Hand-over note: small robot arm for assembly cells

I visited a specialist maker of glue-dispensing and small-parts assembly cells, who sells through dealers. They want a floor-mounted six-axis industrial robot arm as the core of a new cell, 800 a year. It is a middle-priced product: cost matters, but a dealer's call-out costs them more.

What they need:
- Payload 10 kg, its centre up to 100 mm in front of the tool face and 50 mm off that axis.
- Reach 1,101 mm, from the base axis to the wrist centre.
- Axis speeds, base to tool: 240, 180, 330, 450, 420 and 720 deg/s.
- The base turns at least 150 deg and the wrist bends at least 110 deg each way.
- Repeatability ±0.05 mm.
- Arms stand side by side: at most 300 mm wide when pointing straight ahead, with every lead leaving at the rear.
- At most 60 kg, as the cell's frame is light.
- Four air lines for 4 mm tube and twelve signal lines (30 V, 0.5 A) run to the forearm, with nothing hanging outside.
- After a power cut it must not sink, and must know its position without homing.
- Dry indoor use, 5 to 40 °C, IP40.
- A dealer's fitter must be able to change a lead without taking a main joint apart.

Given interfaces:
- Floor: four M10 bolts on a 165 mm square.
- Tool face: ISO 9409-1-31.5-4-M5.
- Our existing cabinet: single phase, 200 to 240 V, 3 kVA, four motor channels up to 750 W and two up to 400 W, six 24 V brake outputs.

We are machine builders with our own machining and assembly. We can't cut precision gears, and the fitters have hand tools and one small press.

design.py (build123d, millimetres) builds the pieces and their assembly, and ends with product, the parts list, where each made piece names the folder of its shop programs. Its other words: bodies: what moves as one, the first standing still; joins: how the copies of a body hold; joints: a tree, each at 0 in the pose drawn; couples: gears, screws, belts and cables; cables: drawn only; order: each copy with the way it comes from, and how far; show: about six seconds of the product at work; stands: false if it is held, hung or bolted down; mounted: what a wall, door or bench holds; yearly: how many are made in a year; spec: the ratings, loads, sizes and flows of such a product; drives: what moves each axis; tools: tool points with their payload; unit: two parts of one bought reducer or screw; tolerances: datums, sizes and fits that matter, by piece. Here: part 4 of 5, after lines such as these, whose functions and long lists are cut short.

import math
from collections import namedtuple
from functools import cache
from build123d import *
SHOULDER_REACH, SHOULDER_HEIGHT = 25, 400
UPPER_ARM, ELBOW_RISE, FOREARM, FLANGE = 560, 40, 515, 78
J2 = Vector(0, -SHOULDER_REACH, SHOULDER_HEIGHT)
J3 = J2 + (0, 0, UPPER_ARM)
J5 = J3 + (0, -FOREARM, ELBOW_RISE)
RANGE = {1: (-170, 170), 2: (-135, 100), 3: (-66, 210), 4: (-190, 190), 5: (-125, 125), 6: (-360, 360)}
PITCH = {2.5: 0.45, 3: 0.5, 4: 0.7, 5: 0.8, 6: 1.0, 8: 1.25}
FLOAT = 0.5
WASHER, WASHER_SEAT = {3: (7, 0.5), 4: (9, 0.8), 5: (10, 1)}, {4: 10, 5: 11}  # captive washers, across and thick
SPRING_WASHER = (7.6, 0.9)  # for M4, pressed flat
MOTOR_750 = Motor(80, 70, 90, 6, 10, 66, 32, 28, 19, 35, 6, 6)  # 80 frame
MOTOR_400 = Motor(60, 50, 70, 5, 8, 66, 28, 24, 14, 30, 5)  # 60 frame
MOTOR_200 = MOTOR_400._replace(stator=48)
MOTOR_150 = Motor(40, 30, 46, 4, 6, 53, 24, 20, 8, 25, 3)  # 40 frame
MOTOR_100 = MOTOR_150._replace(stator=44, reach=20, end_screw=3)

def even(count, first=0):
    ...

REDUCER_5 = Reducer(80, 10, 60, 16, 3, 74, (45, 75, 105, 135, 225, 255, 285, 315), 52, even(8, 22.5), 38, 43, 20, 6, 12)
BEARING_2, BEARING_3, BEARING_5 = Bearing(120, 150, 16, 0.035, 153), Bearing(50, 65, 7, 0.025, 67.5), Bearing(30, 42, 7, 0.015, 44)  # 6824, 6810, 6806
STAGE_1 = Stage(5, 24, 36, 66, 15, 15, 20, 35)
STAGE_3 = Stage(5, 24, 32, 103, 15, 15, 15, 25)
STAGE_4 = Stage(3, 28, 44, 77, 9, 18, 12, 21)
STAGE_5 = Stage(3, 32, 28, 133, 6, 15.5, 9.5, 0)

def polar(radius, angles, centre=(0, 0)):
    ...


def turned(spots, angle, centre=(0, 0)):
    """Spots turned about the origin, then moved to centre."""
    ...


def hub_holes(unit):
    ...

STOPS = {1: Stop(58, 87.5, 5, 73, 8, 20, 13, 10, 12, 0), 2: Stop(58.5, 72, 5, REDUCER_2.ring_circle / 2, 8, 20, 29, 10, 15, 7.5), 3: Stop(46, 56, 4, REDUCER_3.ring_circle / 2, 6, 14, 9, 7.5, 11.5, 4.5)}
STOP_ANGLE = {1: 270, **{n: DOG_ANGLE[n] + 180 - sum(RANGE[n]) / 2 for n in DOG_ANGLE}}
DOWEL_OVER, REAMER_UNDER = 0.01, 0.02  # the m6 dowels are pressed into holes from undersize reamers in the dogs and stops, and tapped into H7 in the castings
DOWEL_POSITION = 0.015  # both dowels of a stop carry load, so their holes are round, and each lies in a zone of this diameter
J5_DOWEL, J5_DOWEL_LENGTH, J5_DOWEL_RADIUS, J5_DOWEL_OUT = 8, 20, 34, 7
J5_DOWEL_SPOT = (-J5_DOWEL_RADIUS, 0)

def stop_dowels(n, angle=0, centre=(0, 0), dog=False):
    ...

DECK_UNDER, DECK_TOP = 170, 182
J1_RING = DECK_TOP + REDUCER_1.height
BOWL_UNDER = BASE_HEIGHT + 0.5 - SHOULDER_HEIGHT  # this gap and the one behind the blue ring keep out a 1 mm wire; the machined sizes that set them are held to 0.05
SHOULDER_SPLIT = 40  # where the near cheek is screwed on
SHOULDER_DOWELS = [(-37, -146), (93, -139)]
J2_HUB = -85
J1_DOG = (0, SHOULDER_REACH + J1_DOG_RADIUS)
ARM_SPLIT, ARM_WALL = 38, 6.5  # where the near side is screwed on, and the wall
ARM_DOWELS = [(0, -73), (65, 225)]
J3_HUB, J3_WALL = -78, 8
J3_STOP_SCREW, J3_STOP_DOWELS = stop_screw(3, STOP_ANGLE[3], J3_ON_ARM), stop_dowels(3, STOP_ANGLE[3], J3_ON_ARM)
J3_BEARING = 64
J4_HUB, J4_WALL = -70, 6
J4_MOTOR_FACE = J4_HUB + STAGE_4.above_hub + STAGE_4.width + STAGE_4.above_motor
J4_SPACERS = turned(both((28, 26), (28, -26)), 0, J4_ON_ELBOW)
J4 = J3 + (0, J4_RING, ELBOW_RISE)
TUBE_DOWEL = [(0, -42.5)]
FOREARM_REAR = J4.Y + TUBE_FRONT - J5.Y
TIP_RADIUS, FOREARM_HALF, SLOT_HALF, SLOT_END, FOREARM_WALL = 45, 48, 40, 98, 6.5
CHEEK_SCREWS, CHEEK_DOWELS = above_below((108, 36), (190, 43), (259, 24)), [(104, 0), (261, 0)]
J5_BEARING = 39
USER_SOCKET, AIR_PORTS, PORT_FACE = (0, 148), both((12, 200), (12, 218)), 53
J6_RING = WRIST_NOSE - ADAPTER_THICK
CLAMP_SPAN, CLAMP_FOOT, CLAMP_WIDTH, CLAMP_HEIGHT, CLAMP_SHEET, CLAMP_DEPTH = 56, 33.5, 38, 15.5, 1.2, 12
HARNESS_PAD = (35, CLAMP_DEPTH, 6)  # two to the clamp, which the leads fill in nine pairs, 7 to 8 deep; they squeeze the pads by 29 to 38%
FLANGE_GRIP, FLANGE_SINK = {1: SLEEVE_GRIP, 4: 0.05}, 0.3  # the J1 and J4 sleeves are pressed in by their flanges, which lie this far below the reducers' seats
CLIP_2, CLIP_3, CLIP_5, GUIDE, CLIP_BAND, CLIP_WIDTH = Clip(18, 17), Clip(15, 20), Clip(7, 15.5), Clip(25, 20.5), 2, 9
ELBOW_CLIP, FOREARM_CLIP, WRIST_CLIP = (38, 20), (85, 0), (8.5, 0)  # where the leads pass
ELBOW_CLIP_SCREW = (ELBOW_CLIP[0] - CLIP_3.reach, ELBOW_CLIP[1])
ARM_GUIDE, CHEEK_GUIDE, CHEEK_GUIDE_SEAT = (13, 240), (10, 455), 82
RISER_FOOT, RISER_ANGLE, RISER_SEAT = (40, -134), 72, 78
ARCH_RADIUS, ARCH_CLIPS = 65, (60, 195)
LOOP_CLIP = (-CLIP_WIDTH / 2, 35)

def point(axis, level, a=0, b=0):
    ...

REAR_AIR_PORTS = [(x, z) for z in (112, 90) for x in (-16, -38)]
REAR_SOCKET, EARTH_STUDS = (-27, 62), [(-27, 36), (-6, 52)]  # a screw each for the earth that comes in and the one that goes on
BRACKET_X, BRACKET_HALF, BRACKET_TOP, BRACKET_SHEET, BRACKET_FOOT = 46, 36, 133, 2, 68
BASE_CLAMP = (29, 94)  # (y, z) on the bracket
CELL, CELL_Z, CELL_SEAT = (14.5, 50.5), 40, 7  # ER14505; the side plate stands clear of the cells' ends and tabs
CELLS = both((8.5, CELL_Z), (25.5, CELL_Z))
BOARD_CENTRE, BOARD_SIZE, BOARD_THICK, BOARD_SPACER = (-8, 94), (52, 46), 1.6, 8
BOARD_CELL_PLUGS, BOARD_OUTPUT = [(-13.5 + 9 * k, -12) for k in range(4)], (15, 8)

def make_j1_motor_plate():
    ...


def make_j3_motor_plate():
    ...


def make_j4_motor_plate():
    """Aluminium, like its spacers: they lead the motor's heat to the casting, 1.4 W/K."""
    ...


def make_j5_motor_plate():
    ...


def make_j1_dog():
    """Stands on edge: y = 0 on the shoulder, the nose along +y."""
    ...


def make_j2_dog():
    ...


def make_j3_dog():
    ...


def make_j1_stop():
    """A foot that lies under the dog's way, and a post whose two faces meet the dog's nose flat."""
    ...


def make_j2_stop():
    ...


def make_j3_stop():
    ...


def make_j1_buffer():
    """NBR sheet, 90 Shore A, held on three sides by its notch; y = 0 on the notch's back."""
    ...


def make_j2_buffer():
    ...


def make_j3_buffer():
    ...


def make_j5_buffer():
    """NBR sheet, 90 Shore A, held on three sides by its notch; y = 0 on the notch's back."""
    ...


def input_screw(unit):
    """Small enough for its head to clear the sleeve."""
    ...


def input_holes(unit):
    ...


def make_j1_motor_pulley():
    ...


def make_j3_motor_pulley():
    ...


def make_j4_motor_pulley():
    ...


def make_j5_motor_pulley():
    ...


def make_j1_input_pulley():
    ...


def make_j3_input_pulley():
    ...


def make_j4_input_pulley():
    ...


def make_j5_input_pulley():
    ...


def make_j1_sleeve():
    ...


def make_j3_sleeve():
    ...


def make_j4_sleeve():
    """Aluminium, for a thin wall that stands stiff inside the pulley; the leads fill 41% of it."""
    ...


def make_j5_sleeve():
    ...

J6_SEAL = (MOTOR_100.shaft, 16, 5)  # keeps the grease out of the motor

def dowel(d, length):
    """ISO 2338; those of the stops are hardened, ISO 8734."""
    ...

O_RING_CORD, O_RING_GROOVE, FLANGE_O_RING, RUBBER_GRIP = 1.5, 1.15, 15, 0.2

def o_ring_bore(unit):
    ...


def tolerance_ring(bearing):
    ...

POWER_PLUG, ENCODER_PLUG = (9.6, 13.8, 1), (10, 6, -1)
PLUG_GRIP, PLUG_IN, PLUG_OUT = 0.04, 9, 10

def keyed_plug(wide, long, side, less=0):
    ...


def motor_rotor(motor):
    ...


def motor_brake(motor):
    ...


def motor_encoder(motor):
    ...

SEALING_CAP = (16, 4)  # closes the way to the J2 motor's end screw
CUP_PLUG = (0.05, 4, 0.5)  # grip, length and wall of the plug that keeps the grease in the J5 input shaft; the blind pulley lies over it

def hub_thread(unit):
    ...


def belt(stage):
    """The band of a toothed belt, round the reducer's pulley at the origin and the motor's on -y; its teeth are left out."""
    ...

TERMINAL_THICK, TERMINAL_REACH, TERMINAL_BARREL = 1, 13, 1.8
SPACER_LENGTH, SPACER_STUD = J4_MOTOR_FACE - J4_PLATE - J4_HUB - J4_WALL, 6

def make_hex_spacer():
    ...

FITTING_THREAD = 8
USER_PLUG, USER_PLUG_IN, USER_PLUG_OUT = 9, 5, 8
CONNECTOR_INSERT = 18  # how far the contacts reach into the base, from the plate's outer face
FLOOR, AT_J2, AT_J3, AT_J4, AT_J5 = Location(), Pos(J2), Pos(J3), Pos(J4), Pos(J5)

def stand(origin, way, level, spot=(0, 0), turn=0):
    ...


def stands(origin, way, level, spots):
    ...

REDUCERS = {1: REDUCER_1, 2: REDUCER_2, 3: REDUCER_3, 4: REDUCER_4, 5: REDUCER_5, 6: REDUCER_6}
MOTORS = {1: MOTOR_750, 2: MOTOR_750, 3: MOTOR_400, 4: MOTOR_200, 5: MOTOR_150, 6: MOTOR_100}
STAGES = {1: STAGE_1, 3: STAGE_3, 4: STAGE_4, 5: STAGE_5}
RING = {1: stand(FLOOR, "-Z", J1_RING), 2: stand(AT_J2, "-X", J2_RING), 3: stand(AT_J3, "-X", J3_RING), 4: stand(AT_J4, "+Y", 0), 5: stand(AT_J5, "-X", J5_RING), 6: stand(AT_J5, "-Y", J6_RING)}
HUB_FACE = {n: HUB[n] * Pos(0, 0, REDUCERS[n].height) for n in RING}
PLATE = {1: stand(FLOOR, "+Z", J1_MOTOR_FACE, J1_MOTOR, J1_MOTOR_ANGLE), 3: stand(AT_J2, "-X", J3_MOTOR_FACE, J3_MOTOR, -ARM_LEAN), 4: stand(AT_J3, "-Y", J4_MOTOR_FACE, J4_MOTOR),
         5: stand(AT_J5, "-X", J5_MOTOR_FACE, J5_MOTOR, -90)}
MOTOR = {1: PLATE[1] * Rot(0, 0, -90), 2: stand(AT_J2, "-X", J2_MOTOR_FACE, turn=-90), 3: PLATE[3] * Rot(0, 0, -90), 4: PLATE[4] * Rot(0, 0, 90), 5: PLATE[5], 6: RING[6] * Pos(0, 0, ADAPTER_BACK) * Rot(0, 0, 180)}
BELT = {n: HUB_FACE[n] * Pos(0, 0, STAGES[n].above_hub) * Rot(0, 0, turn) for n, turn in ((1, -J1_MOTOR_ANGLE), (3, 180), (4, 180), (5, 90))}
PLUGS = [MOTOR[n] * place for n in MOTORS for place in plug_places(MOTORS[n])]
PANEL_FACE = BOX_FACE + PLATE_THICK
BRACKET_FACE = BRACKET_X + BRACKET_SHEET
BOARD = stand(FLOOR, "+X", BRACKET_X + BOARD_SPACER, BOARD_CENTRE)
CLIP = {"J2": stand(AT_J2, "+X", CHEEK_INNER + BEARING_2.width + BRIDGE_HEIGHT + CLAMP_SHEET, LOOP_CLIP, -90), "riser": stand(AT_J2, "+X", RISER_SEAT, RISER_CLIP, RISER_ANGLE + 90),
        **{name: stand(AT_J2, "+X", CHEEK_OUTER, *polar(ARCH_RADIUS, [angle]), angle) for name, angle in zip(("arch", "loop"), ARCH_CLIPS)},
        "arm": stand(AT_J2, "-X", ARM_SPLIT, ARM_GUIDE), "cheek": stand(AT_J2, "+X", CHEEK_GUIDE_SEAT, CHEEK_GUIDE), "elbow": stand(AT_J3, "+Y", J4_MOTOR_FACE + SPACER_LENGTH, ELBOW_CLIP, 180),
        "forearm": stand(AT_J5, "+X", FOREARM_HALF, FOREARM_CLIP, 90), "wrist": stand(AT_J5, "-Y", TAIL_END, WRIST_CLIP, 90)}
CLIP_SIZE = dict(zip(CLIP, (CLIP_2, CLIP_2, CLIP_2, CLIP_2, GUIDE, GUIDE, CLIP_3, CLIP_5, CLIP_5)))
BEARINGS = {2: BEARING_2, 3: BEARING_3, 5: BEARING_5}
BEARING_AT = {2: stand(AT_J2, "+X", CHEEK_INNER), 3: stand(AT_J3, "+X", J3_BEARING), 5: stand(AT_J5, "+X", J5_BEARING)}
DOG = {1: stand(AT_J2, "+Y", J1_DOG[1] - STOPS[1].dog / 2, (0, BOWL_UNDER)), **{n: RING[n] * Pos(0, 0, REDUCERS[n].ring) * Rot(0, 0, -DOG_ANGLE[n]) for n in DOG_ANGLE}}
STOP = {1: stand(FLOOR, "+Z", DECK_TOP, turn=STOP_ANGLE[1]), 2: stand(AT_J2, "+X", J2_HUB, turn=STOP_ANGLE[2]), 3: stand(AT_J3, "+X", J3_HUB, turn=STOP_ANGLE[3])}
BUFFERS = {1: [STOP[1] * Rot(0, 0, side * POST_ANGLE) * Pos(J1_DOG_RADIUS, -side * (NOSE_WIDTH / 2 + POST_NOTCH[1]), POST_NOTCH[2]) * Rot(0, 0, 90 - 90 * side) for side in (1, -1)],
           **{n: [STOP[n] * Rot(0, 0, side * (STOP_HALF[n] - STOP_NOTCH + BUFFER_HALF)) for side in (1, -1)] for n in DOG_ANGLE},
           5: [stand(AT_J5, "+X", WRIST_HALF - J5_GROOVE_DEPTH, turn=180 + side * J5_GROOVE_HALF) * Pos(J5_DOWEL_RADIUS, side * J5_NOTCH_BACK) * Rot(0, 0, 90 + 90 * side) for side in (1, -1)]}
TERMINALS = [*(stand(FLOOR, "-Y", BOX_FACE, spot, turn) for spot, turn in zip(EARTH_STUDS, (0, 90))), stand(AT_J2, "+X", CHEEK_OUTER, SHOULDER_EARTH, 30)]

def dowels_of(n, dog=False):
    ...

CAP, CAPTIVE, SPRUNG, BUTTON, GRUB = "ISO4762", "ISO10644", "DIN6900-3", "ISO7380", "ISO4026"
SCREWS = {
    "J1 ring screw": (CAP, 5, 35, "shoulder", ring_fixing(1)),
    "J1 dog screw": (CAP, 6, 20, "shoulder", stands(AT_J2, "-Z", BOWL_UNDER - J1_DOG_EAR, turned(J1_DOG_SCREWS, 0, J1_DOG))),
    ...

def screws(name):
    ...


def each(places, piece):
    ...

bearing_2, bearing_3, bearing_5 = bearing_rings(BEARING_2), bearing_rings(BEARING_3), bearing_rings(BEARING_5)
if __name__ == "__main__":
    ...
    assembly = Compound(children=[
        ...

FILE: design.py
        MOTOR[6] * motor_rotor(MOTOR_100),  # 100 W rotor-1
        MOTOR[5] * motor_brake(MOTOR_150),  # 150 W brake-1
        MOTOR[6] * motor_brake(MOTOR_100),  # 100 W brake-1
        MOTOR[5] * motor_encoder(MOTOR_150),  # 150 W encoder-1
        MOTOR[6] * motor_encoder(MOTOR_100),  # 100 W encoder-1
        *each(PLUGS[0::2], keyed_plug(*POWER_PLUG)),  # Power plug
        *each(PLUGS[1::2], keyed_plug(*ENCODER_PLUG)),  # Encoder plug
        PLATE[1] * make_j1_motor_plate(),  # J1 motor plate-1
        PLATE[3] * make_j3_motor_plate(),  # J3 motor plate-1
        PLATE[4] * make_j4_motor_plate(),  # J4 motor plate-1
        PLATE[5] * make_j5_motor_plate(),  # J5 motor plate-1
        MOTOR[1] * make_j1_motor_pulley(),  # J1 motor pulley-1
        MOTOR[3] * make_j3_motor_pulley(),  # J3 motor pulley-1
        MOTOR[4] * make_j4_motor_pulley(),  # J4 motor pulley-1
        MOTOR[5] * make_j5_motor_pulley(),  # J5 motor pulley-1
        HUB_FACE[1] * make_j1_input_pulley(),  # J1 input pulley-1
        HUB_FACE[3] * make_j3_input_pulley(),  # J3 input pulley-1
        HUB_FACE[4] * make_j4_input_pulley(),  # J4 input pulley-1
        HUB_FACE[5] * make_j5_input_pulley(),  # J5 input pulley-1
        BELT[1] * belt(STAGE_1),  # J1 belt-1
        BELT[3] * belt(STAGE_3),  # J3 belt-1
        BELT[4] * belt(STAGE_4),  # J4 belt-1
        BELT[5] * belt(STAGE_5),  # J5 belt-1
        RING[1] * Pos(0, 0, -FLANGE_SINK) * make_j1_sleeve(),  # J1 sleeve-1
        stand(AT_J3, "-X", J3_BEARING + BEARING_3.width) * make_j3_sleeve(),  # J3 sleeve-1
        RING[4] * Pos(0, 0, -FLANGE_SINK) * make_j4_sleeve(),  # J4 sleeve-1
        stand(AT_J5, "-X", J5_BEARING + BEARING_5.width) * make_j5_sleeve(),  # J5 sleeve-1
        *each(stands(AT_J3, "+Y", J4_HUB + J4_WALL, J4_SPACERS) + stands(AT_J3, "+Y", J4_MOTOR_FACE, [ELBOW_CLIP_SCREW]), make_hex_spacer()),  # Hex spacer
        BEARING_AT[2] * bearing_2[0],  # J2 bearing inner ring-1
        BEARING_AT[2] * bearing_2[1],  # J2 bearing outer ring-1
        BEARING_AT[2] * Pos(0, 0, 1 + FLOAT) * tolerance_ring(BEARING_2),  # J2 tolerance ring-1
        BEARING_AT[3] * bearing_3[0],  # J3 bearing inner ring-1
        BEARING_AT[3] * bearing_3[1],  # J3 bearing outer ring-1
        BEARING_AT[3] * Pos(0, 0, 1 + FLOAT) * tolerance_ring(BEARING_3),  # J3 tolerance ring-1
        BEARING_AT[5] * bearing_5[0],  # J5 bearing inner ring-1
        BEARING_AT[5] * bearing_5[1],  # J5 bearing outer ring-1
        BEARING_AT[5] * Pos(0, 0, 1 + FLOAT) * tolerance_ring(BEARING_5),  # J5 tolerance ring-1
        DOG[1] * make_j1_dog(),  # J1 dog-1
        DOG[2] * make_j2_dog(),  # J2 dog-1
        DOG[3] * make_j3_dog(),  # J3 dog-1
        STOP[1] * make_j1_stop(),  # J1 stop-1
        STOP[2] * make_j2_stop(),  # J2 stop-1
        STOP[3] * make_j3_stop(),  # J3 stop-1
        *each(BUFFERS[1], make_j1_buffer()),  # J1 buffer
        *each(BUFFERS[2], make_j2_buffer()),  # J2 buffer
        *each(BUFFERS[3], make_j3_buffer()),  # J3 buffer
        *each(BUFFERS[5], make_j5_buffer()),  # J5 buffer
        *each(dowels_of(1) + stands(AT_J2, "+Z", BOWL_UNDER - STOPS[1].dowel_length / 2, [J1_DOG]), dowel(STOPS[1].dowel + DOWEL_OVER, STOPS[1].dowel_length)),  # J1 dowel
        *each(dowels_of(2) + dowels_of(2, dog=True), dowel(STOPS[2].dowel + DOWEL_OVER, STOPS[2].dowel_length)),  # J2 dowel
        *each(dowels_of(3) + dowels_of(3, dog=True), dowel(STOPS[3].dowel + DOWEL_OVER, STOPS[3].dowel_length)),  # J3 dowel
        stand(AT_J5, "+X", SLOT_HALF - J5_DOWEL_OUT, J5_DOWEL_SPOT) * dowel(J5_DOWEL + DOWEL_OVER, J5_DOWEL_LENGTH),  # J5 dowel-1
        *each(stands(AT_J2, "+X", SHOULDER_SPLIT - 10, SHOULDER_DOWELS) + stands(AT_J2, "+X", ARM_SPLIT - 10, ARM_DOWELS), dowel(6, 16)),  # Dowel
        *each(stands(AT_J5, "+X", SLOT_HALF - 7, CHEEK_DOWELS), dowel(4, 12)),  # Cheek dowel
        stand(AT_J5, "+Y", FOREARM_REAR - 7, *TUBE_DOWEL) * dowel(4, 12),  # Tube dowel-1
        *screws("J1 ring screw"),  # J1 ring screw
        *screws("J1 dog screw"),  # J1 dog screw
        *screws("J1 anchor screw"),  # J1 anchor screw
        *screws("J1 hub screw"),  # J1 hub screw
        *screws("J1 pulley screw"),  # J1 pulley screw
        *screws("J1 motor screw"),  # J1 motor screw
        *screws("J1 set screw"),  # J1 set screw
        *screws("J1 plate screw"),  # J1 plate screw
        *screws("Vent screw"),  # Vent screw
        *screws("Bracket screw"),  # Bracket screw
        *screws("Holder screw"),  # Holder screw
        *screws("Board screw"),  # Board screw
        *screws("Base clamp screw"),  # Base clamp screw
        *screws("Floor plate screw"),  # Floor plate screw
        *screws("Connector screw"),  # Connector screw
        *screws("Earth screw"),  # Earth screw
        *screws("Shoulder earth screw"),  # Shoulder earth screw
        *screws("Connector plate screw"),  # Connector plate screw
        *screws("Side plate screw"),  # Side plate screw
        *screws("J2 ring screw"),  # J2 ring screw
        *screws("J2 dog screw"),  # J2 dog screw
        *screws("J2 stop screw"),  # J2 stop screw
        *screws("J2 motor screw"),  # J2 motor screw
        *screws("J2 end screw"),  # J2 end screw
        *screws("Bridge screw"),  # Bridge screw
        *screws("J2 clip screw"),  # J2 clip screw
        *screws("J2 hub screw"),  # J2 hub screw
        *screws("Shoulder outer screw"),  # Shoulder outer screw
        *screws("Shoulder inner screw"),  # Shoulder inner screw
        *screws("Shoulder clamp screw"),  # Shoulder clamp screw
        *screws("Shoulder cover screw"),  # Shoulder cover screw
        *screws("J3 ring screw"),  # J3 ring screw
        *screws("J3 dog screw"),  # J3 dog screw
        *screws("J3 stop screw"),  # J3 stop screw
        *screws("J3 hub screw"),  # J3 hub screw
        *screws("J3 pulley screw"),  # J3 pulley screw
        *screws("J3 motor screw"),  # J3 motor screw
        *screws("J3 set screw"),  # J3 set screw
        *screws("J3 plate screw"),  # J3 plate screw
        *screws("Arm outer screw"),  # Arm outer screw
        *screws("Arm inner screw"),  # Arm inner screw
        *screws("Arm clamp screw"),  # Arm clamp screw
        *screws("Elbow cover screw"),  # Elbow cover screw
        *screws("J4 ring screw"),  # J4 ring screw
        *screws("J4 hub screw"),  # J4 hub screw
        *screws("J4 pulley screw"),  # J4 pulley screw
        *screws("J4 motor screw"),  # J4 motor screw
        *screws("J4 set screw"),  # J4 set screw
        *screws("J4 plate screw"),  # J4 plate screw
        *screws("Elbow clip screw"),  # Elbow clip screw
        *screws("Elbow top screw"),  # Elbow top screw
        *screws("Rear cover screw"),  # Rear cover screw
        *screws("Tube screw"),  # Tube screw
        *screws("J5 ring screw"),  # J5 ring screw
        *screws("J5 hub screw"),  # J5 hub screw
        *screws("J5 pulley screw"),  # J5 pulley screw
        *screws("J5 motor screw"),  # J5 motor screw
        *screws("J5 set screw"),  # J5 set screw
        *screws("J5 plate screw"),  # J5 plate screw
        *screws("Forearm clip screw"),  # Forearm clip screw
        *screws("Cheek screw"),  # Cheek screw
        *screws("Forearm cover screw"),  # Forearm cover screw
        *screws("J6 motor screw"),  # J6 motor screw
        *screws("J6 end screw"),  # J6 end screw
        *screws("J6 ring screw"),  # J6 ring screw
        *screws("Flange screw"),  # Flange screw
        *screws("Nose screw"),  # Nose screw
        *screws("Tail screw"),  # Tail screw
        *screws("Wrist clip screw"),  # Wrist clip screw
    ])


# ================================================================ harness
LANE, BUNDLE = 4.1, 5.5  # spacing of the leads in the base's clamp; from the upper arm on they lie round the user lead at this radius
# Each lead: diameter, colour, its place in the base's clamp (lane, layer), and its place in the J4 sleeve.
Lead = namedtuple("Lead", "d finish flat forearm")
POWER, SIGNAL, AIR, EARTH = "orange rubber", "green rubber", "blue plastic", "#9acd32 plastic"
LEADS = {
    "J2 power": Lead(4, POWER, (2, 0.5), None),
    "J2 brake": Lead(3.2, POWER, (3, 0.5), None),
    "J2 encoder": Lead(3.2, SIGNAL, (4, 0.5), None),
    "J3 power": Lead(4, POWER, (4, -0.5), None),
    "J3 brake": Lead(3.2, POWER, (2, -0.5), None),
    "J4 encoder": Lead(3.2, SIGNAL, (1, -0.5), None),
    "J5 encoder": Lead(3.2, SIGNAL, (-1, -0.5), (1, 0)),
    "J6 power": Lead(4, POWER, (-3, -0.5), (0, 1)),
    "J6 encoder": Lead(3.2, SIGNAL, (-4, -0.5), (0, -1)),
    "J5 power": Lead(4, POWER, (-4, 0.5), (-1, 0)),
    "J3 encoder": Lead(3.2, SIGNAL, (-3, 0.5), None),
    "J4 power": Lead(4, POWER, (-2, 0.5), None),
    "earth": Lead(3, EARTH, (0, 0.5), None),
    "air 2": Lead(4, AIR, (1, 0.5), (1, -1)),
    "air 4": Lead(4, AIR, (3, -0.5), (1, 1)),
    "user": Lead(4, "grey rubber", (0, -0.5), (0, 0)),
    "air 3": Lead(4, AIR, (-2, -0.5), (-1, 1)),
    "air 1": Lead(4, AIR, (-1, 0.5), (-1, -1)),
}
# Up to the arm the first thirteen lie in this order round the other five; the ring begins at this angle.
RING_LEADS, CORE_LEADS, CORE_RADIUS, FIRST_LEAD = list(LEADS)[:13], list(LEADS)[13:], 3.4, -70
# Through J3 and the elbow's clip the J4 leads take the places of the two thin leads, which move to the middle.
IN_ELBOW = {"J4 power": (0, -BUNDLE), "J4 encoder": (BUNDLE, 0), "J5 encoder": (2.2, 0.7), "J6 encoder": (0, -1.6), "user": (-1.3, 1.7)}
# J1 twists 500 of free harness by 170 deg to each side, 340 deg/m; a bow in the base gives it that length.
J1_BOW = [(36, -12, BASE_CLAMP[1]), (36, -47, BASE_CLAMP[1]), (18, -52, 28), (0, 0, 28)]
# J2 winds up a loop of 300 like a clock spring: to a radius of 34 at -135 deg, 8.5 diameters of the thickest lead, and of 36 to 44 over the rest of the range.
# The leads make one turn round each other along it, so that all are of one length.
J2_LOOP = [(-53, -54), (-38, -84), (-12, -101), (20, -96), (43, -71), (52, -37), (48, 1), (28, LOOP_CLIP[1])]
# J3 twists the 690 from the clip on the J2 bridge to that in the elbow. It is laid untwisted at the middle of the range, and so takes 138 deg to each side, 200 deg/m.
J3_LAY = sum(RANGE[3]) / 2

CONTACTS = PANEL_FACE - CONNECTOR_INSERT
IN_CLAMP = BRACKET_X - CLAMP_HEIGHT / 2


def cable(d, finish, corners):
    """A cable along corners (body, point), each bent round with a little over three diameters' radius, or with a larger one that it names."""
    ways = [(q[1] - p[1]).normalized() for p, q in zip(corners, corners[1:])]
    through = [(*corners[0], ways[0])]
    for (body, corner, *radius), before, after in zip(corners[1:], ways, ways[1:]):
        back = max(max([3.15 * d, *radius]) * math.tan(math.radians(before.get_angle(after)) / 2), 0.5)
        through += [(body, corner - before * back, before), (body, corner + after * back, after)]
    through.append((*corners[-1], ways[-1]))
    return {"d": d, "finish": finish, "through": [[body, [round(v, 2) for v in place], [round(v, 3) for v in way]] for body, place, way in through]}


def within(body, origin, *points):
    return [(body, origin + Vector(p)) for p in points]


def plug_place(name):
    return PLUGS[2 * int(name[1]) - 2 + name.endswith("encoder")]


def plug_mouth(name):
    return (plug_place(name) * Pos(0, 0, -PLUG_OUT)).position


def plug_side(name, further=0):
    """The J1, J2 and J5 leads leave their plugs at the side."""
    return (plug_place(name) * Pos((ENCODER_PLUG if name.endswith("encoder") else POWER_PLUG)[0] / 2 + further, 0, 4 - PLUG_OUT)).position


def clip_middle(name, further=0):
    return (CLIP[name] * Pos(0, further, CLIP_SIZE[name].bore / 2 + CLIP_BAND)).position


def bent(radius, corners):
    return [(*corner, radius) for corner in corners]


def in_bundle(middle, side, spots):
    """One lead's corners in a bundle whose middle has the corners (body, point, radius). At each the lead lies at its spot, along side and across it; side follows the bends without twist."""
    ways, corners = [(q[1] - p[1]).normalized() for p, q in zip(middle, middle[1:])], []
    for (body, corner, radius), before, after, (a, b) in zip(middle, ways[:1] + ways, ways + ways[-1:], spots):
        offset, mitre = side * a + before.cross(side) * b, (before + after) / (1 + before.dot(after))
        corners.append((body, corner + offset - before * offset.dot(mitre), radius - offset.dot(after) / max(before.cross(after).length, 0.01)))
        side = side - mitre * side.dot(after)
    return corners


def over_j1_and_j2(name):
    """From the base's clamp up through J1 and over the J2 bearing; then round the loop; then through the spigot into the arm, where the bundle is thinner."""
    ring, radius = (CORE_LEADS, CORE_RADIUS) if name in CORE_LEADS else (RING_LEADS, (CLIP_2.bore - LEADS[name].d) / 2 - 0.1)
    spot = polar(radius, [even(len(ring), FIRST_LEAD)[ring.index(name)]])[0]
    low, level, clip = clip_middle("riser").X, clip_middle("arch").X, clip_middle("J2") - J2
    rise = (bent(22, within("base", Vector(), *J1_BOW))
            + bent(20, within("shoulder", J2, (0, SHOULDER_REACH, RISER_FOOT[1]), (low, *RISER_FOOT)))
            + bent(28, within("shoulder", J2, *((x, *polar(length, [RISER_ANGLE], RISER_FOOT)[0]) for x, length in ((low, 44), (level, 76)))))
            + bent(55, within("shoulder", J2, *((level, *corner) for corner in polar(ARCH_RADIUS / math.cos(math.pi / 8), even(8, ARCH_CLIPS[1] - 202.5)[:5])))))
    loop = (bent(0, [("shoulder", clip_middle("loop", CLIP_WIDTH / 2 + 2))]) + bent(38, within("shoulder", J2, *((level, *corner) for corner in J2_LOOP[:-1])) + within("upper arm", J2, (clip.X, *J2_LOOP[-1])))
            + bent(0, [("upper arm", clip_middle("J2", CLIP_WIDTH / 2 + 2))]))
    dive = bent(19, within("upper arm", J2, (clip.X, -29, clip.Z), (40, -29, clip.Z), (clip_middle("arm").X, ARM_GUIDE[0], 130), (clip_middle("arm").X, ARM_GUIDE[0], 150)))
    turns = [turned([spot], 360 * k / (len(loop) - 1))[0] for k in range(len(loop))]
    corners = in_bundle(rise + loop + dive, Vector(0, 0, 1), [spot] * len(rise) + turns + [spot] + [(0.8 * spot[0], 0.8 * spot[1])] * 3)
    return corners[:len(rise)], corners[len(rise):-len(dive)], corners[-len(dive):]


def over_j3(a, b):
    """Through both guides and the J3 sleeve to the elbow's clip, where the lead lies at (a, b)."""
    arm, cheek, clip = clip_middle("arm"), clip_middle("cheek"), clip_middle("elbow")
    middle = (bent(40, within("upper arm", arm, (0, 0, -10), (0, 0, 72)) + within("upper arm", cheek, (0, 0, -55), (0, 0, 20)))
              + [("upper arm", Vector(cheek.X + 3.5, clip.Y, J3.Z - 5), 34), ("elbow", Vector(clip.X, clip.Y, J3.Z - 5), 19), ("elbow", clip, 0)])
    return in_bundle(middle, Vector(1, 0, 0), [turned([(a, b)], J3_LAY * share)[0] for share in (1, 0.85, 0.6, 0.4, 0.15, 0, 0)])[:-1]


def barrel(k, further=0):
    """Where a wire leaves a ring terminal."""
    return (TERMINALS[k] * Pos(TERMINAL_REACH + further, 0, TERMINAL_BARREL)).position


def route(name):
    """From the rear of the base through each joint to the lead's own plug, port or terminal."""
    lead, zero = LEADS[name], Vector()
    joint = int(name[1]) if name[0] == "J" else 7
    x, z = IN_CLAMP + LANE * lead.flat[1], BASE_CLAMP[1] + LANE * lead.flat[0]
    aside = x + 4  # beside the J1 motor
    if joint < 7:
        corners = within("base", zero, (aside, CONTACTS, z))
    elif name == "earth":
        corners = within("base", zero, barrel(1), barrel(1, 11), (barrel(1).X, CONTACTS - 10, barrel(1, 11).Z), (aside, CONTACTS - 10, barrel(1, 11).Z))
    else:
        port, start, turn = (REAR_SOCKET, USER_PLUG_OUT, CONTACTS - 11) if name == "user" else (REAR_AIR_PORTS[int(name[-1]) - 1], 0, CONTACTS - 5)
        corners = within("base", zero, (port[0], PANEL_FACE - FITTING_THREAD - start, port[1]), (port[0], turn, port[1]), (aside, turn, port[1]))
    rise, loop, dive = over_j1_and_j2(name)
    corners += within("base", zero, (aside, 62, z), (x, BASE_CLAMP[0] + 12, z), (x, BASE_CLAMP[0] - 12, z))
    if name == "earth":
        return corners + rise[:-2] + within("shoulder", zero, barrel(2, 9), barrel(2))
    corners += rise + loop
    beside = {"power": 2, "brake": -2}.get(name[3:], 0)  # a brake lead shares its motor's power plug
    if joint == 2:
        end = plug_side(name) + (beside, beside, 0)
        over = [(end.X, J2.Y - 21, J2.Z + 47)] if beside else []
        return corners + dive[:1] + within("upper arm", zero, *over, (end.X, end.Y, J2.Z + 47), end)
    corners += dive[:-1]
    if joint == 3:
        end, guide = plug_mouth(name) + (0, beside, 0), clip_middle("arm")
        x, y = guide.X + beside, guide.Y + (9.8 if beside else -9.8)
        return corners + within("upper arm", zero, (x, y, guide.Z - 20), (x, y, guide.Z + 70), (51, end.Y, J2.Z + 345), (51, end.Y, end.Z), end)
    i, j = (BUNDLE * k / (math.hypot(*lead.forearm) or 1) for k in lead.forearm) if lead.forearm else IN_ELBOW[name]
    (a, b), y = IN_ELBOW.get(name, (i, j)), clip_middle("elbow").Y - J3.Y
    corners += over_j3(a, b) + within("elbow", J3, (ELBOW_CLIP[0] + a, y + b, ELBOW_RISE - b))
    if joint == 4:
        end = plug_mouth(name)
        return corners + within("elbow", J3, (ELBOW_CLIP[0] + a - 4, 72, ELBOW_RISE - b)) + within("elbow", zero, (end.X, J3.Y + 72, end.Z), end)
    corners += within("elbow", J3, (ELBOW_CLIP[0] + i, 46 + i, ELBOW_RISE - j), (-i, 46 + i, ELBOW_RISE - j)) + within("forearm", J5, (-i, FOREARM_REAR + 5, -j))
    if name.startswith("air"):
        x, y = AIR_PORTS[int(name[-1]) - 1]
        return corners + within("forearm", J5, (x, y, -j), (x, y, PORT_FACE - FITTING_THREAD))
    if name == "user":
        z = PORT_FACE - FITTING_THREAD - USER_PLUG_OUT + 3
        return corners + within("forearm", J5, (0, 225, 0), (0, 190, 27), (0, 168, z), (0, USER_SOCKET[1] + USER_PLUG / 2, z))
    if joint == 5:
        above = plug_side(name, 13 if name.endswith("power") else 17) - J5
        return corners + within("forearm", J5, (-i, 240, 0), (above.X, 210 + i, 0), (above.X, 185 + i, above.Z), above) + [("forearm", plug_side(name))]
    x, z, end = clip_middle("forearm").X, -math.copysign((CLIP_5.bore - lead.d) / 2, j), plug_mouth(name)
    corners += within("forearm", J5, (0, 242, -j), (x, 200, z - 25), (x, 130, z - 25), (x, FOREARM_CLIP[0] + 12, z), (x, -3, z))
    return corners + within("wrist", J5, (26.5, -3, z)) + within("wrist", zero, *((x, clip_middle("wrist").Y, J5.Z + z) for x in (26.5, end.X)), end)


def j1_route(name, x, z, further):
    hook = plug_side(name, further)
    return within("base", Vector(), (x, CONTACTS, z), (x, hook.Y, z), hook, plug_side(name))


def on_board(spot):
    return (BOARD * Pos(*spot, BOARD_THICK + 6)).position


def cell_route(k):
    y, z = sorted(CELLS)[k]
    end, x = on_board(BOARD_CELL_PLUGS[k]), BRACKET_FACE + CELL_SEAT + CELL[1] - 4
    return within("base", Vector(), (x, y, z + CELL[0] / 2), (x, y, z + 20), (x, end.Y, end.Z), end)


def backup_route():
    start = on_board(BOARD_OUTPUT)
    return within("base", Vector(), start, start + (10, 0, 0), (start.X + 10, 48, start.Z + 12), (50, 68, start.Z + 18), (46, 125, start.Z + 18), (46, CONTACTS, start.Z + 18))


EARTH_ROUTE = within("base", Vector(), (20, CONTACTS, 50), (20, CONTACTS - 10, 50), (2, CONTACTS - 10, EARTH_STUDS[0][1]), barrel(0, 16), barrel(0))


# ================================================================ product
def made(name, material, finish):
    return {name: {"folder": name.lower().replace(" ", "_"), "material": material, "finish": finish}}


def bought(name, what, finish="steel", **more):
    return {name: {"bought": what, "finish": finish, **more}}


def thread(size, start, end, male=False, pitch=None):
    return {"male": male, "d": size, "pitch": pitch or PITCH[size], "from": list(start), "to": list(end)}


def tapped_holes(spots, size, top, depth):
    return [thread(size, (*spot, top), (*spot, top - depth)) for spot in spots]


def reducer_pieces(n, what, grams, ring_share=0.38, wave_share=0.15):
    unit, finish = REDUCERS[n], "blackened steel" if n in (2, 6) else "steel"
    return {**bought(f"J{n} flexspline", what, finish, material="steel", grams=round(ring_share * grams)),
            **bought(f"J{n} circular spline", what, finish, material="steel", grams=round((1 - ring_share - wave_share) * grams), threads=tapped_holes(hub_holes(unit), unit.screw, unit.height, hub_thread(unit))),
            **bought(f"J{n} wave generator", what, material="steel", grams=round(wave_share * grams), threads=tapped_holes(input_holes(unit), input_screw(unit), unit.height + unit.reach, 7) if unit.reach else [])}


def motor_pieces(watts, torque, grams, motor):
    what = f"AC servo motor {watts} W 200 V {torque} N m, 3000 rpm rated and 6500 at most, with shaft seal, 24 V spring-applied brake and 23-bit absolute encoder"
    shares = {"stator": ("black paint", 0.55), "rotor": ("steel", 0.2), "brake": ("dark grey paint", 0.2), "encoder": ("black plastic", 0.05)}
    pieces = {k: v for part, (finish, share) in shares.items() for k, v in bought(f"{watts} W {part}", what, finish, grams=round(share * grams)).items()}
    if motor.end_screw:
        pieces[f"{watts} W rotor"]["threads"] = tapped_holes([(0, 0)], motor.end_screw, motor.reach, 3 * motor.end_screw)
    return pieces


def bearing_pieces(n, what, grams, ring_grams):
    bearing = BEARINGS[n]
    return {**bought(f"J{n} bearing inner ring", what, material="steel", grams=round(0.4 * grams)), **bought(f"J{n} bearing outer ring", what, material="steel", grams=round(0.6 * grams)),
            **bought(f"J{n} tolerance ring", f"corrugated stainless tolerance ring {bearing.outer} x {bearing.seat} x {bearing.width - 1}", material="stainless spring steel 301", grams=ring_grams)}


def screw_piece(name, standard, size, length):
    finish = "steel" if standard == BUTTON or "Forearm" in name or "J6" in name else "blackened steel"
    if standard == CAPTIVE:
        return bought(name, f"socket cap screw M{size} x {length} with captive washer, ISO 10644, class 12.9", finish, material="steel", threads=[thread(size, (0, 0, 0), (0, 0, WASHER[size][1] - length), True)])
    if standard == SPRUNG:
        return bought(name, f"socket cap screw M{size} x {length} with captive spring lock washer and plain washer, DIN 6900-3, zinc plated", "zinc steel", material="steel",
                      threads=[thread(size, (0, 0, 0), (0, 0, WASHER[size][1] + SPRING_WASHER[1] - length), True)])
    return bought(name, f"{standard} M{size}x{length}", finish)


def close_holes(axis, level, spots):
    return {"features": [{"at": [round(v, 2) for v in point(axis, level, *spot)], "position": DOWEL_POSITION} for spot in spots]}


def numbered(name, *numbers):
    return [f"{name}-{k}" for k in numbers or range(1, len(SCREWS[name][4]) + 1)]


def one(*names):
    return [f"{name}-1" for name in names]


MOTOR_COPY = {1: ("750 W", 1), 2: ("750 W", 2), 3: ("400 W", 1), 4: ("200 W", 1), 5: ("150 W", 1), 6: ("100 W", 1)}


def of_motor(n, *parts):
    return ["{} {part}-{}".format(*MOTOR_COPY[n], part=part) for part in parts]


def motor_case(n):
    return of_motor(n, "stator", "brake", "encoder") + plugs(n)


def plugs(n):
    return [f"Power plug-{n}", f"Encoder plug-{n}"]


O_RINGS = dict(zip(REDUCERS, ["Size 32 O-ring-1", "Size 32 O-ring-2", *one(*(f"Size {size} O-ring" for size in (25, 20, 17, 14)))]))


def belt_drive(n):
    return motor_case(n) + one(f"J{n} motor plate", f"J{n} belt", f"J{n} circular spline")


BODIES = {
    "base": one("Base"),
    "shoulder": one("Shoulder", "Shoulder cheek", "Shoulder cover", "Far shoulder cover", "J1 flexspline", "J1 sleeve", "J2 circular spline", "Sealing cap", "J2 bearing outer ring", "J2 tolerance ring", "J1 dog", "J2 stop")
    + [O_RINGS[1], "Ring terminal-3", "J1 dowel-3"] + numbered("J2 buffer", 1, 2) + numbered("J2 dowel", 1, 2) + numbered("J2 clip", 2, 3, 4) + numbered("Dowel", 1, 2),
    "upper arm": one("Upper arm", "Arm side", "J2 flexspline", "V-ring seal", "J2 dog", "J3 stop", "J2 bearing inner ring", "J3 bearing outer ring", "J3 tolerance ring", "J2 bridge", "J2 clip") + [O_RINGS[2], "Clinch nut-5"]
    + motor_case(2) + belt_drive(3) + numbered("Elbow cover", 1, 2) + numbered("J3 buffer", 1, 2) + numbered("J2 dowel", 3, 4) + numbered("J3 dowel", 1, 2) + numbered("Harness guide", 1, 2) + numbered("Dowel", 3, 4),
    "elbow": one("Elbow", "Rear cover", "J3 flexspline", "J3 dog", "J3 bearing inner ring", "J3 sleeve", "Elbow clip") + [O_RINGS[3]] + belt_drive(4) + numbered("J3 dowel", 3, 4) + numbered("Hex spacer", 1, 2, 3, 4, 5),
    "forearm": one("Extension tube", "Blue ring", "J4 flexspline", "J4 sleeve", "Forearm", "Forearm cheek", "J5 bearing outer ring", "J5 tolerance ring", "J5 dowel", "Harness bush", "Tube dowel", "Small clip")
    + [O_RINGS[4], "User socket-2", "User plug-2"] + belt_drive(5) + numbered("Forearm cover", 1, 2) + numbered("Cheek dowel", 1, 2) + numbered("Air union", 5, 6, 7, 8),
    "wrist": one("Wrist body", "Tail lid", "J5 flexspline", "J5 bearing inner ring", "J5 sleeve", "J6 adapter", "J6 shaft seal", "J6 flexspline", "Clip nut") + [O_RINGS[5], O_RINGS[6], "Small clip-2"] + motor_case(6)
    + numbered("J5 buffer", 1, 2),
    "flange": one("Tool flange", "J6 circular spline", "Flange O-ring"),
    **{f"J{n} input": one(f"J{n} wave generator", f"J{n} input pulley") for n in STAGES},
    **{f"J{n} rotor": of_motor(n, "rotor") + one(f"J{n} motor pulley" if n in STAGES else f"J{n} wave generator") for n in MOTORS},
}
BODIES["J5 input"] += one("J5 plug")
for name, (*_, body, places) in SCREWS.items():
    BODIES[body] += numbered(name)

# Each axis: the body that carries it, the body that it moves, its direction, the body that holds its motor, and its reducer's ratio.
AXES = {1: ("base", "shoulder", (0, 0, 1), "base", -80), 2: ("shoulder", "upper arm", (-1, 0, 0), "upper arm", -161), 3: ("upper arm", "elbow", (-1, 0, 0), "upper arm", -80),
        4: ("elbow", "forearm", (0, -1, 0), "elbow", -50), 5: ("forearm", "wrist", (-1, 0, 0), "forearm", -100), 6: ("wrist", "flange", (0, -1, 0), "wrist", 51)}
AXIS_AT = {1: Vector(0, 0, J1_RING), 2: J2, 3: J3, 4: J4, 5: J5, 6: J5 + (0, J6_RING, 0)}
# Rated torque, at most motor x ratio x 0.75; peak, the reducer's repeated peak; degrees a second. The motors then turn at 4800, 4830, 5870, 5890, 6125 and 6120 rpm.
# J5 gives 0.48 x 87.5 x 0.75 = 31 N m for the 19.1 of the allowed load and the wrist. The J1 unit's bearing allows a moment of 580 N m, of which the stretched, loaded arm takes 250;
# the controller sets accelerations and path speeds by the load, so that this moment and the peaks are kept.
RATINGS = {1: (215, 395, 240), 2: (280, 484, 180), 3: (101, 178, 330), 4: (37, 73, 450), 5: (25, 37, 420), 6: (9.8, 23, 720)}
X, Y, Z = Vector(1, 0, 0), Vector(0, 1, 0), Vector(0, 0, 1)


def put(copies, way, travel):
    return {"put": copies, "from": [round(v, 4) for v in way], "travel": travel}


def along(place):
    return place.z_axis.direction


def drive_in(name, *numbers, travel=None):
    """Screws go in along their own axes."""
    places = SCREWS[name][4]
    return put(numbered(name, *numbers), along(places[numbers[0] - 1 if numbers else 0]), travel or SCREWS[name][2] + 5)


def group(name, way, travel, *steps):
    return [{"group": name, "steps": list(steps)}, put([f"@{name}"], way, travel)]


def first(*copies):
    return {"put": list(copies)}


def reducer_in(n, travel=120, on_bench=None):
    """A step on the bench is done to the loose unit, before it goes in."""
    unit, way = one(f"J{n} flexspline", f"J{n} circular spline", f"J{n} wave generator"), along(RING[n])
    steps = group(f"J{n} reducer", way, travel, first(*unit), on_bench) if on_bench else [put(unit, way, travel)]
    return [put([O_RINGS[n]], way, travel), *steps]


def motor_alone(n):
    return first(*of_motor(n, "stator", "rotor", "brake", "encoder"))


def plug_in(n):
    return put(plugs(n), -along(MOTOR[n]), 25)


def belt_stage(n, way, travel):
    """Each pulley has one rim, so the belt slides on over the first and the second enters it endwise, with the motor slid toward the reducer. The motor is then drawn back by a spring balance and its screws are tightened."""
    pulley = [put(one(f"J{n} input pulley"), along(RING[n]), travel), drive_in(f"J{n} pulley screw")]
    motor = [*group(f"J{n} motor", way, travel, motor_alone(n), put(one(f"J{n} motor plate"), along(MOTOR[n]), 45), drive_in(f"J{n} motor screw"), put(one(f"J{n} motor pulley"), along(MOTOR[n]), 45), drive_in(f"J{n} set screw")),
             drive_in(f"J{n} plate screw", travel=travel)]
    band = [put(one(f"J{n} belt"), along(RING[n]), travel)]
    return motor + band + pulley if along(MOTOR[n]).dot(along(RING[n])) > 0 else pulley + band + motor


def stop_on(n):
    return [*group(f"J{n} stop", X, 40, first(f"J{n} stop-1"), put(numbered(f"J{n} dowel", 1, 2), -X, 20), put(numbered(f"J{n} buffer", 1, 2), X, 15)), drive_in(f"J{n} stop screw")]


def dog_on(n):
    return [drive_in(f"J{n} ring screw"), *group(f"J{n} dog", -X, 40, first(f"J{n} dog-1"), put(numbered(f"J{n} dowel", 3, 4), X, 20)), drive_in(f"J{n} dog screw")]


def bearing(n):
    """Pressed into its loose side piece by the outer ring, to a depth gauged from the joint face. A tube through that piece's hole later presses the inner ring onto the spigot."""
    return put(one(f"J{n} bearing inner ring", f"J{n} bearing outer ring"), -X, 30)


# The harness is laid from the wrist to the base: a cord draws it through the closed upper arm, and its contacts are pushed into the connector last.
# Each spigot is backed as its bearing goes on: at J5 by an anvil in the bare wrist's reducer seat, at J3 by a draw bolt's plate in the empty elbow, and at J2 by a puller's claws
# behind the arm side's wall. Wrist and cheek go into the forearm as one, and the J5 motor follows through the cheek's window.
ORDER = [
    first("Base-1"), drive_in("Vent screw"),
    *group("J1 stop", Z, 60, first("J1 stop-1"), put(numbered("J1 dowel", 1, 2), -Z, 20), put(numbered("J1 buffer", 1, 2), Z, 15)), drive_in("J1 anchor screw", travel=60),
    *group("shoulder", Z, 120, first("Shoulder-1"), put(numbered("Dowel", 1, 2), X, 70), *stop_on(2), put(["J1 sleeve-1"], -Z, 40), *reducer_in(1), drive_in("J1 ring screw"),
           *group("J1 dog", -Z, 30, first("J1 dog-1"), put(["J1 dowel-3"], Z, 20)), drive_in("J1 dog screw")),
    drive_in("J1 hub screw"), *belt_stage(1, -Z, 200),
    *group("upper arm", X, 220, first("Upper arm-1"), put(numbered("Dowel", 3, 4), X, 20), *stop_on(3), *reducer_in(2), put(["V-ring seal-1"], -X, 50), *dog_on(2),
           *group("J2 motor", X, 130, motor_alone(2)), drive_in("J2 motor screw"), drive_in("J2 end screw"), put(["Sealing cap-1"], -X, 20)),
    drive_in("J2 hub screw"),
    *group("elbow", X, 180, first("Elbow-1"), put(["J3 sleeve-1"], X, 30), *reducer_in(3), *dog_on(3), drive_in("Elbow top screw")),
    drive_in("J3 hub screw"), *belt_stage(3, -X, 160), plug_in(3),
    *group("arm side", X, 120, first("Arm side-1"), put(["J3 tolerance ring-1"], -X, 20), bearing(3), put(["Harness guide-1"], -X, 20), drive_in("Arm clamp screw", 1)),
    drive_in("Arm outer screw"), drive_in("Arm inner screw"),
    *group("forearm", -Y, 120, first("Forearm-1"), put(numbered("Cheek dowel", 1, 2), X, 20), put(["Tube dowel-1"], Y, 20), put([*numbered("Air union", 5, 6, 7, 8), "User socket-2"], Z, 20), put(["User plug-2"], -Z, 20),
           *group("wrist", X, 130, first("Wrist body-1"), drive_in("Nose screw"), put(numbered("J5 buffer", 1, 2), X, 15),
                  *group("forearm cheek", X, 40, first("Forearm cheek-1"), put(["J5 dowel-1"], -X, 20), put(["J5 tolerance ring-1"], -X, 20), bearing(5)), put(["J5 sleeve-1"], X, 30),
                  *group("J6 motor", -Y, 130, motor_alone(6), put(["J6 adapter-1"], -Y, 40), drive_in("J6 motor screw"), put(["J6 shaft seal-1"], -Y, 30)),
                  *reducer_in(6, 50), drive_in("J6 ring screw"), drive_in("J6 end screw"), put(["Flange O-ring-1"], -Y, 10), put(["Tool flange-1"], -Y, 20), drive_in("Flange screw"), plug_in(6),
                  *group("tail lid", Y, 20, first("Tail lid-1"), put(["Small clip-2"], -Y, 20), put(["Clip nut-1"], -Y, 20), drive_in("Wrist clip screw")), drive_in("Tail screw"),
                  *reducer_in(5, 50, on_bench=put(["J5 plug-1"], -X, 15)), drive_in("J5 ring screw")),
           drive_in("J5 hub screw"), drive_in("Cheek screw"), *belt_stage(5, X, 130),
           plug_in(5), put(["Small clip-1"], X, 20), drive_in("Forearm clip screw"), put(["Harness bush-1"], Y, 20), put(["Extension tube-1"], Y, 30), drive_in("Tube screw", travel=170),
           put(["J4 sleeve-1"], Y, 30), *reducer_in(4), drive_in("J4 ring screw"), put(["Blue ring-1"], Y, 90)),
    drive_in("J4 hub screw"), put(numbered("Hex spacer", 1, 2, 3, 4), Y, 160), *belt_stage(4, Y, 170), plug_in(4), put(["Hex spacer-5"], Y, 120), put(["Elbow clip-1"], Y, 100), drive_in("Elbow clip screw", travel=100),
    put(["Harness guide-2"], X, 40), drive_in("Arm clamp screw", 2, travel=30),
    *group("shoulder cheek", X, 80, first("Shoulder cheek-1"), put(["J2 tolerance ring-1"], -X, 30), bearing(2)),
    drive_in("Shoulder outer screw"), drive_in("Shoulder inner screw"), plug_in(2),
    *group("J2 bridge", X, 30, first("J2 bridge-1"), put(["Clinch nut-5"], -X, 20)), drive_in("Bridge screw"), put(["J2 clip-1"], X, 20), drive_in("J2 clip screw"),
    put(numbered("J2 clip", 2, 3, 4), X, 40), drive_in("Shoulder clamp screw", travel=30), put(["Ring terminal-3"], X, 20), drive_in("Shoulder earth screw"), plug_in(1),
    *group("floor", -Z, 150, first("Battery bracket-1"), put(numbered("Standoff", 1, 2, 3, 4), -X, 15), put(numbered("Clinch nut", 1, 2), Z, 10), put(["Cell holder-1"], X, 30), drive_in("Holder screw"), put(["Battery board-1"], X, 40), drive_in("Board screw"),
           put(["Harness pad-1"], -X, 20), *group("clamp", -X, 30, first("Cable clamp-1"), put(["Harness pad-2"], X, 20), put(numbered("Clinch nut", 3, 4), -X, 20)), drive_in("Base clamp screw"),
           put(["Floor plate-1"], -Z, 20), drive_in("Bracket screw")),
    drive_in("Floor plate screw"),
    *group("panel", Y, 50, first("Connector plate-1"), put(numbered("Clinch nut", 6, 7), Y, 10), put(["Connector-1", *numbered("Connector latch", 1, 2)], Y, 30), drive_in("Connector screw"), put([*numbered("Air union", 1, 2, 3, 4), "User socket-1"], Y, 20),
           put(["User plug-1"], -Y, 20), put(numbered("Ring terminal", 1, 2), -Y, 20), drive_in("Earth screw")),
    drive_in("Connector plate screw"),
    put(numbered("Cell", 1, 2, 3, 4), X, 70), put(["Side plate-1"], X, 20), drive_in("Side plate screw"),
    put(one("Shoulder cover", "Elbow cover", "Forearm cover"), X, 50), put(["Far shoulder cover-1", "Elbow cover-2", "Forearm cover-2"], -X, 50), put(["Rear cover-1"], Y, 40), drive_in("Rear cover screw"),
    *(drive_in(name, *range(start, start + count), travel=45) for name, count in (("Shoulder cover screw", 7), ("Elbow cover screw", 8), ("Forearm cover screw", 8)) for start in (1, count + 1)),
]

CASTING, WROUGHT, SHEET, PLASTIC, WHITE = "aluminium A356", "aluminium 6061-T6", "steel DC01", "PC-ABS V0", "#f1f1f4 paint"
PIECES = {}
for entry in (
    *(made(name, CASTING, WHITE) for name in ("Base", "Shoulder", "Shoulder cheek", "Upper arm", "Arm side", "Elbow", "Extension tube", "Forearm", "Wrist body")),
    *(made(name, PLASTIC, "#f1f1f4 plastic") for name in ("Shoulder cover", "Far shoulder cover", "Elbow cover", "Forearm cover", "Rear cover")),
    made("Forearm cheek", WROUGHT, WHITE), made("Connector plate", WROUGHT, WHITE), made("Tail lid", WROUGHT, WHITE), made("Side plate", SHEET, "#868686 paint"),
    *(made(name, SHEET, "zinc steel") for name in ("Floor plate", "Battery bracket", "Cable clamp", "J2 bridge")),
    *(made(f"J{n} motor plate", "mild steel S235", "zinc steel") for n in (1, 3, 5)), made("J4 motor plate", WROUGHT, "aluminium"),
    *(made(f"J{n} {which}", "structural steel S355", "blackened steel") for n in STOPS for which in ("dog", "stop")),
    *(made(f"J{n} buffer", "rubber NBR", "black rubber") for n in STOPS),
    *(made(f"J{n} {which} pulley", WROUGHT, "#77776f anodised aluminium") for n in STAGES for which in ("motor", "input")), made("J4 sleeve", WROUGHT, "#77776f anodised aluminium"),
    *(made(name, "acetal (POM)", "white plastic") for name in ("J1 sleeve", "J3 sleeve", "J5 sleeve", "Cell holder")),
    made("Blue ring", WROUGHT, "#1f8be0 anodised aluminium"), made("J6 adapter", "steel C45", "blackened steel"), made("Tool flange", "steel C45", "blackened steel"), made("Battery board", "FR4", "green plastic"),
    made("J5 buffer", "rubber NBR", "black rubber"),
    reducer_pieces(1, "hollow strain wave reducer size 32, 80:1, sealed, with crossed roller bearing", 4250),
    reducer_pieces(2, "strain wave reducer size 32, 160:1, sealed, with crossed roller bearing and a keyed wave generator on an Oldham coupling", 3600),
    reducer_pieces(3, "hollow strain wave reducer size 25, 80:1, sealed, with crossed roller bearing", 2160),
    reducer_pieces(4, "hollow strain wave reducer size 20, 50:1, sealed, with crossed roller bearing", 1390),
    reducer_pieces(5, "flat strain wave reducer size 17, 100:1, sealed, with crossed roller bearing and a hollow input shaft in a lip seal", 560),
    reducer_pieces(6, "strain wave reducer size 14, 50:1, sealed, with crossed roller bearing and a keyed wave generator on an Oldham coupling", 520, 0.57, 0.08),
    motor_pieces(750, 2.39, 2800, MOTOR_750), motor_pieces(400, 1.27, 1500, MOTOR_400), motor_pieces(200, 0.64, 1150, MOTOR_200), motor_pieces(150, 0.48, 750, MOTOR_150), motor_pieces(100, 0.32, 600, MOTOR_100),
    bearing_pieces(2, "ball bearing 6824-2RS, 120 x 150 x 16", 540, 25), bearing_pieces(3, "ball bearing 6810-2RS, 50 x 65 x 7", 52, 4), bearing_pieces(5, "ball bearing 6806-2RS, 30 x 42 x 7", 26, 2),
    *(bought(f"J{n} belt", f"toothed belt HTD {stage.belt * stage.pitch}-{stage.pitch}M-{stage.width}, glass cord", "black rubber", material="rubber CR") for n, stage in STAGES.items()),
    *({O_RINGS[n][:-2]: {"bought": f"ORING {o_ring_bore(unit)}x{O_RING_CORD}", "material": "rubber NBR"}} for n, unit in REDUCERS.items()),
    bought("V-ring seal", "V-ring shaft seal V-140 L, NBR", "black rubber", material="rubber NBR"),
    bought("J6 shaft seal", "radial shaft seal {} x {} x {}, NBR".format(*J6_SEAL), "black rubber", material="rubber NBR"),
    bought("J5 plug", f"steel cup plug {REDUCER_5.bore} x {CUP_PLUG[1]}, pressed in with sealant", material="steel"),
    bought("Sealing cap", "end cap seal {} x {}, steel cased, NBR coated".format(*SEALING_CAP), "black rubber", material="rubber NBR"),
    *(bought(name, f"rubber-lined P-clip DIN 3016, {size.bore} x {CLIP_WIDTH}", "black rubber", grams=grams) for name, size, grams in (("J2 clip", CLIP_2, 7), ("Elbow clip", CLIP_3, 6), ("Small clip", CLIP_5, 3))),
    bought("Harness guide", f"polyamide P-clip {GUIDE.bore} x {CLIP_WIDTH}, with rounded edges", "white plastic", material="PA6"),
    *(bought(f"J{n} dowel", f"hardened dowel pin ISO 8734, {stop.dowel} m6 x {stop.dowel_length}", material="steel") for n, stop in STOPS.items()),
    bought("J5 dowel", f"hardened dowel pin ISO 8734, {J5_DOWEL} m6 x {J5_DOWEL_LENGTH}", material="steel"),
    bought("Harness pad", "self-adhesive EPDM foam strip {} x {} x {}".format(*HARNESS_PAD), "black rubber", material="foam"),
    bought("Harness bush", "slit EPDM foam cable bush 56 x 13 x 14", "black rubber", material="foam"),
    bought("Ring terminal", "crimp ring terminal M4 for 1.5 mm2, tinned", material="copper"),
    bought("Hex spacer", f"aluminium hexagon spacer M4 x {SPACER_LENGTH}, male and female", "aluminium", material=WROUGHT, threads=[thread(4, (0, 0, 0), (0, 0, -SPACER_STUD), True), *tapped_holes([(0, 0)], 4, SPACER_LENGTH, 10)]),
    bought("Power plug", "keyed, latching 6-pin plug for motor and brake, 250 V 18 A peak", "black plastic", grams=4), bought("Encoder plug", "keyed, latching 8-pin encoder plug, 30 V 1 A", "black plastic", grams=2),
    bought("User plug", "keyed, latching 12-pin plug, 30 V 1.5 A", "black plastic", grams=2),
    *(bought(name, "heavy-duty connector size 24 B with two latches, 36 power and 36 signal contacts, 250 V 16 A", finish, grams=grams) for name, finish, grams in (("Connector", "light grey paint", 280), ("Connector latch", "#7c7c7c paint", 25))),
    bought("Air union", "push-in bulkhead union for 4 mm tube, M8 x 0.75, 10 bar", material="brass", grams=5, threads=[thread(8, (0, 0, 0), (0, 0, -FITTING_THREAD), True, 0.75)]),
    bought("User socket", "M12 panel socket, 12 pins, 30 V 1.5 A", grams=14, threads=[thread(12, (0, 0, 0), (0, 0, -FITTING_THREAD), True, 1)]),
    bought("Cell", "lithium thionyl chloride primary cell ER14505, 3.6 V 2.6 Ah, with leads and two-pin plug", "#6a4c9c plastic", grams=19),
    {"Standoff": {"bought": f"STANDOFF M3x{BOARD_SPACER}"}, "Dowel": {"bought": "ISO2338 6x16"}, "Cheek dowel": {"bought": "ISO2338 4x12"}, "Tube dowel": {"bought": "ISO2338 4x12"},
     "Clinch nut": {"bought": "CLINCH M4"}, "Clip nut": {"bought": "ISO4032 M4"}, "Flange O-ring": {"bought": f"ORING {FLANGE_O_RING}x{O_RING_CORD}", "material": "rubber NBR"}},
    *(screw_piece(name, *sizes[:3]) for name, sizes in SCREWS.items()),
):
    PIECES.update(entry)

product = {
    "name": "Six-axis industrial robot arm, 10 kg, 1101 mm",
    "yearly": 800,
    "pieces": PIECES,
    "bodies": BODIES,
    "joins": [
        # Standoffs and nuts are clinched: the sheet flows into their grooves
        *([f"Standoff-{k}", "Battery bracket-1", "press"] for k in (1, 2, 3, 4)),
        *([f"Clinch nut-{k}", f"{sheet}-1", "press"] for k, sheet in enumerate(("Battery bracket", "Battery bracket", "Cable clamp", "Cable clamp", "J2 bridge", "Connector plate", "Connector plate"), 1)),
        # The castings' dowels are m6 in H7, a tap fit, and lie captive between two blind seats
        *([dowel_pin, casting, "press"] for casting, pins in (("Shoulder-1", numbered("Dowel", 1, 2)), ("Upper arm-1", numbered("Dowel", 3, 4)), ("Forearm-1", numbered("Cheek dowel", 1, 2) + ["Tube dowel-1"])) for dowel_pin in pins),
        *([f"J{n} dowel-{k}", f"J{n} stop-1", "press"] for n in STOPS for k in (1, 2)),
        *([f"J{n} dowel-{k}", f"J{n} dog-1", "press"] for n, k in ((1, 3), (2, 3), (2, 4), (3, 3), (3, 4))),
        ["J5 dowel-1", "Forearm cheek-1", "press"],
        *([f"J{n} bearing inner ring-1", f"{journal}-1", "press"] for n, journal in ((2, "Arm side"), (3, "Elbow"), (5, "Wrist body"))),
        *([f"J{n} tolerance ring-1", f"{other}-1", "press"] for n, housing in ((2, "Shoulder cheek"), (3, "Arm side"), (5, "Forearm cheek")) for other in (housing, f"J{n} bearing outer ring")),
        # The plugs latch in their sockets
        *([plug, *of_motor(n, "brake"), "press"] for n in MOTORS for plug in plugs(n)),
        *([f"User plug-{k}", f"User socket-{k}", "press"] for k in (1, 2)),
        *([f"J{n} buffer-{k}", f"J{n} stop-1", "glue"] for n in STOPS for k in (1, 2)),
        *([f"J5 buffer-{k}", "Wrist body-1", "glue"] for k in (1, 2)),
        ["Harness pad-1", "Battery bracket-1", "glue"],
        ["Harness pad-2", "Cable clamp-1", "glue"],
        ["J1 sleeve-1", "Shoulder-1", "press"],
        ["J3 sleeve-1", "Elbow-1", "press"],
        ["J4 sleeve-1", "Extension tube-1", "press"],
        ["J5 sleeve-1", "Wrist body-1", "press"],
        ["J6 shaft seal-1", "J6 adapter-1", "press"],
        ["Sealing cap-1", "J2 circular spline-1", "press"],
        ["J5 plug-1", "J5 wave generator-1", "press"],
        ["Harness bush-1", "Forearm-1", "press"],
        ["Blue ring-1", "J4 flexspline-1", "press"],
        ["V-ring seal-1", "J2 flexspline-1", "press"],
    ],
    "tolerances": {
        **{f"J{n} stop": close_holes("Z", STOPS[n].thick / 2, stop_dowels(n)) for n in STOPS},
        "Base": close_holes("Z", DECK_TOP - STOPS[1].dowel_length / 4, stop_dowels(1, STOP_ANGLE[1])),
        "Shoulder": close_holes("X", J2_HUB - STOPS[2].dowel_length / 4, stop_dowels(2, STOP_ANGLE[2])),
        "Upper arm": close_holes("X", J3_HUB - STOPS[3].dowel_length / 4, J3_STOP_DOWELS),
    },

    "joints": [
        *({"name": f"J{n}", "type": "hinge", "on": carrier, "moves": link, "at": list(AXIS_AT[n]), "axis": axis, "range": RANGE[n]} for n, (carrier, link, axis, *_) in AXES.items()),
        *({"name": f"J{n} input", "type": "hinge", "on": AXES[n][3], "moves": f"J{n} input", "at": list(HUB_FACE[n].position), "axis": AXES[n][2]} for n in STAGES),
        *({"name": f"J{n} rotor", "type": "hinge", "on": AXES[n][3], "moves": f"J{n} rotor", "at": list(MOTOR[n].position), "axis": AXES[n][2]} for n in MOTORS),
    ],
    "couples": [
        *({"follows": f"J{n} input" if n in STAGES else f"J{n} rotor", "drive": f"J{n}", "ratio": AXES[n][4], "between": one(f"J{n} wave generator", f"J{n} flexspline" if n in STAGES else f"J{n} circular spline"), "unit": True} for n in AXES),
        *({"follows": f"J{n} rotor", "drive": f"J{n} input", "between": one(f"J{n} motor pulley", f"J{n} input pulley"), "belt": f"J{n} belt-1"} for n in STAGES),
    ],
    "drives": [{"joint": f"J{n}", "by": of_motor(n, "stator", "rotor"), "rated": rated, "peak": peak, "speed": speed, "brake": True} for n, (rated, peak, speed) in RATINGS.items()],
    "tools": [{"on": "Tool flange-1", "at": list(J5 - Y * FLANGE), "payload_kg": 10}],
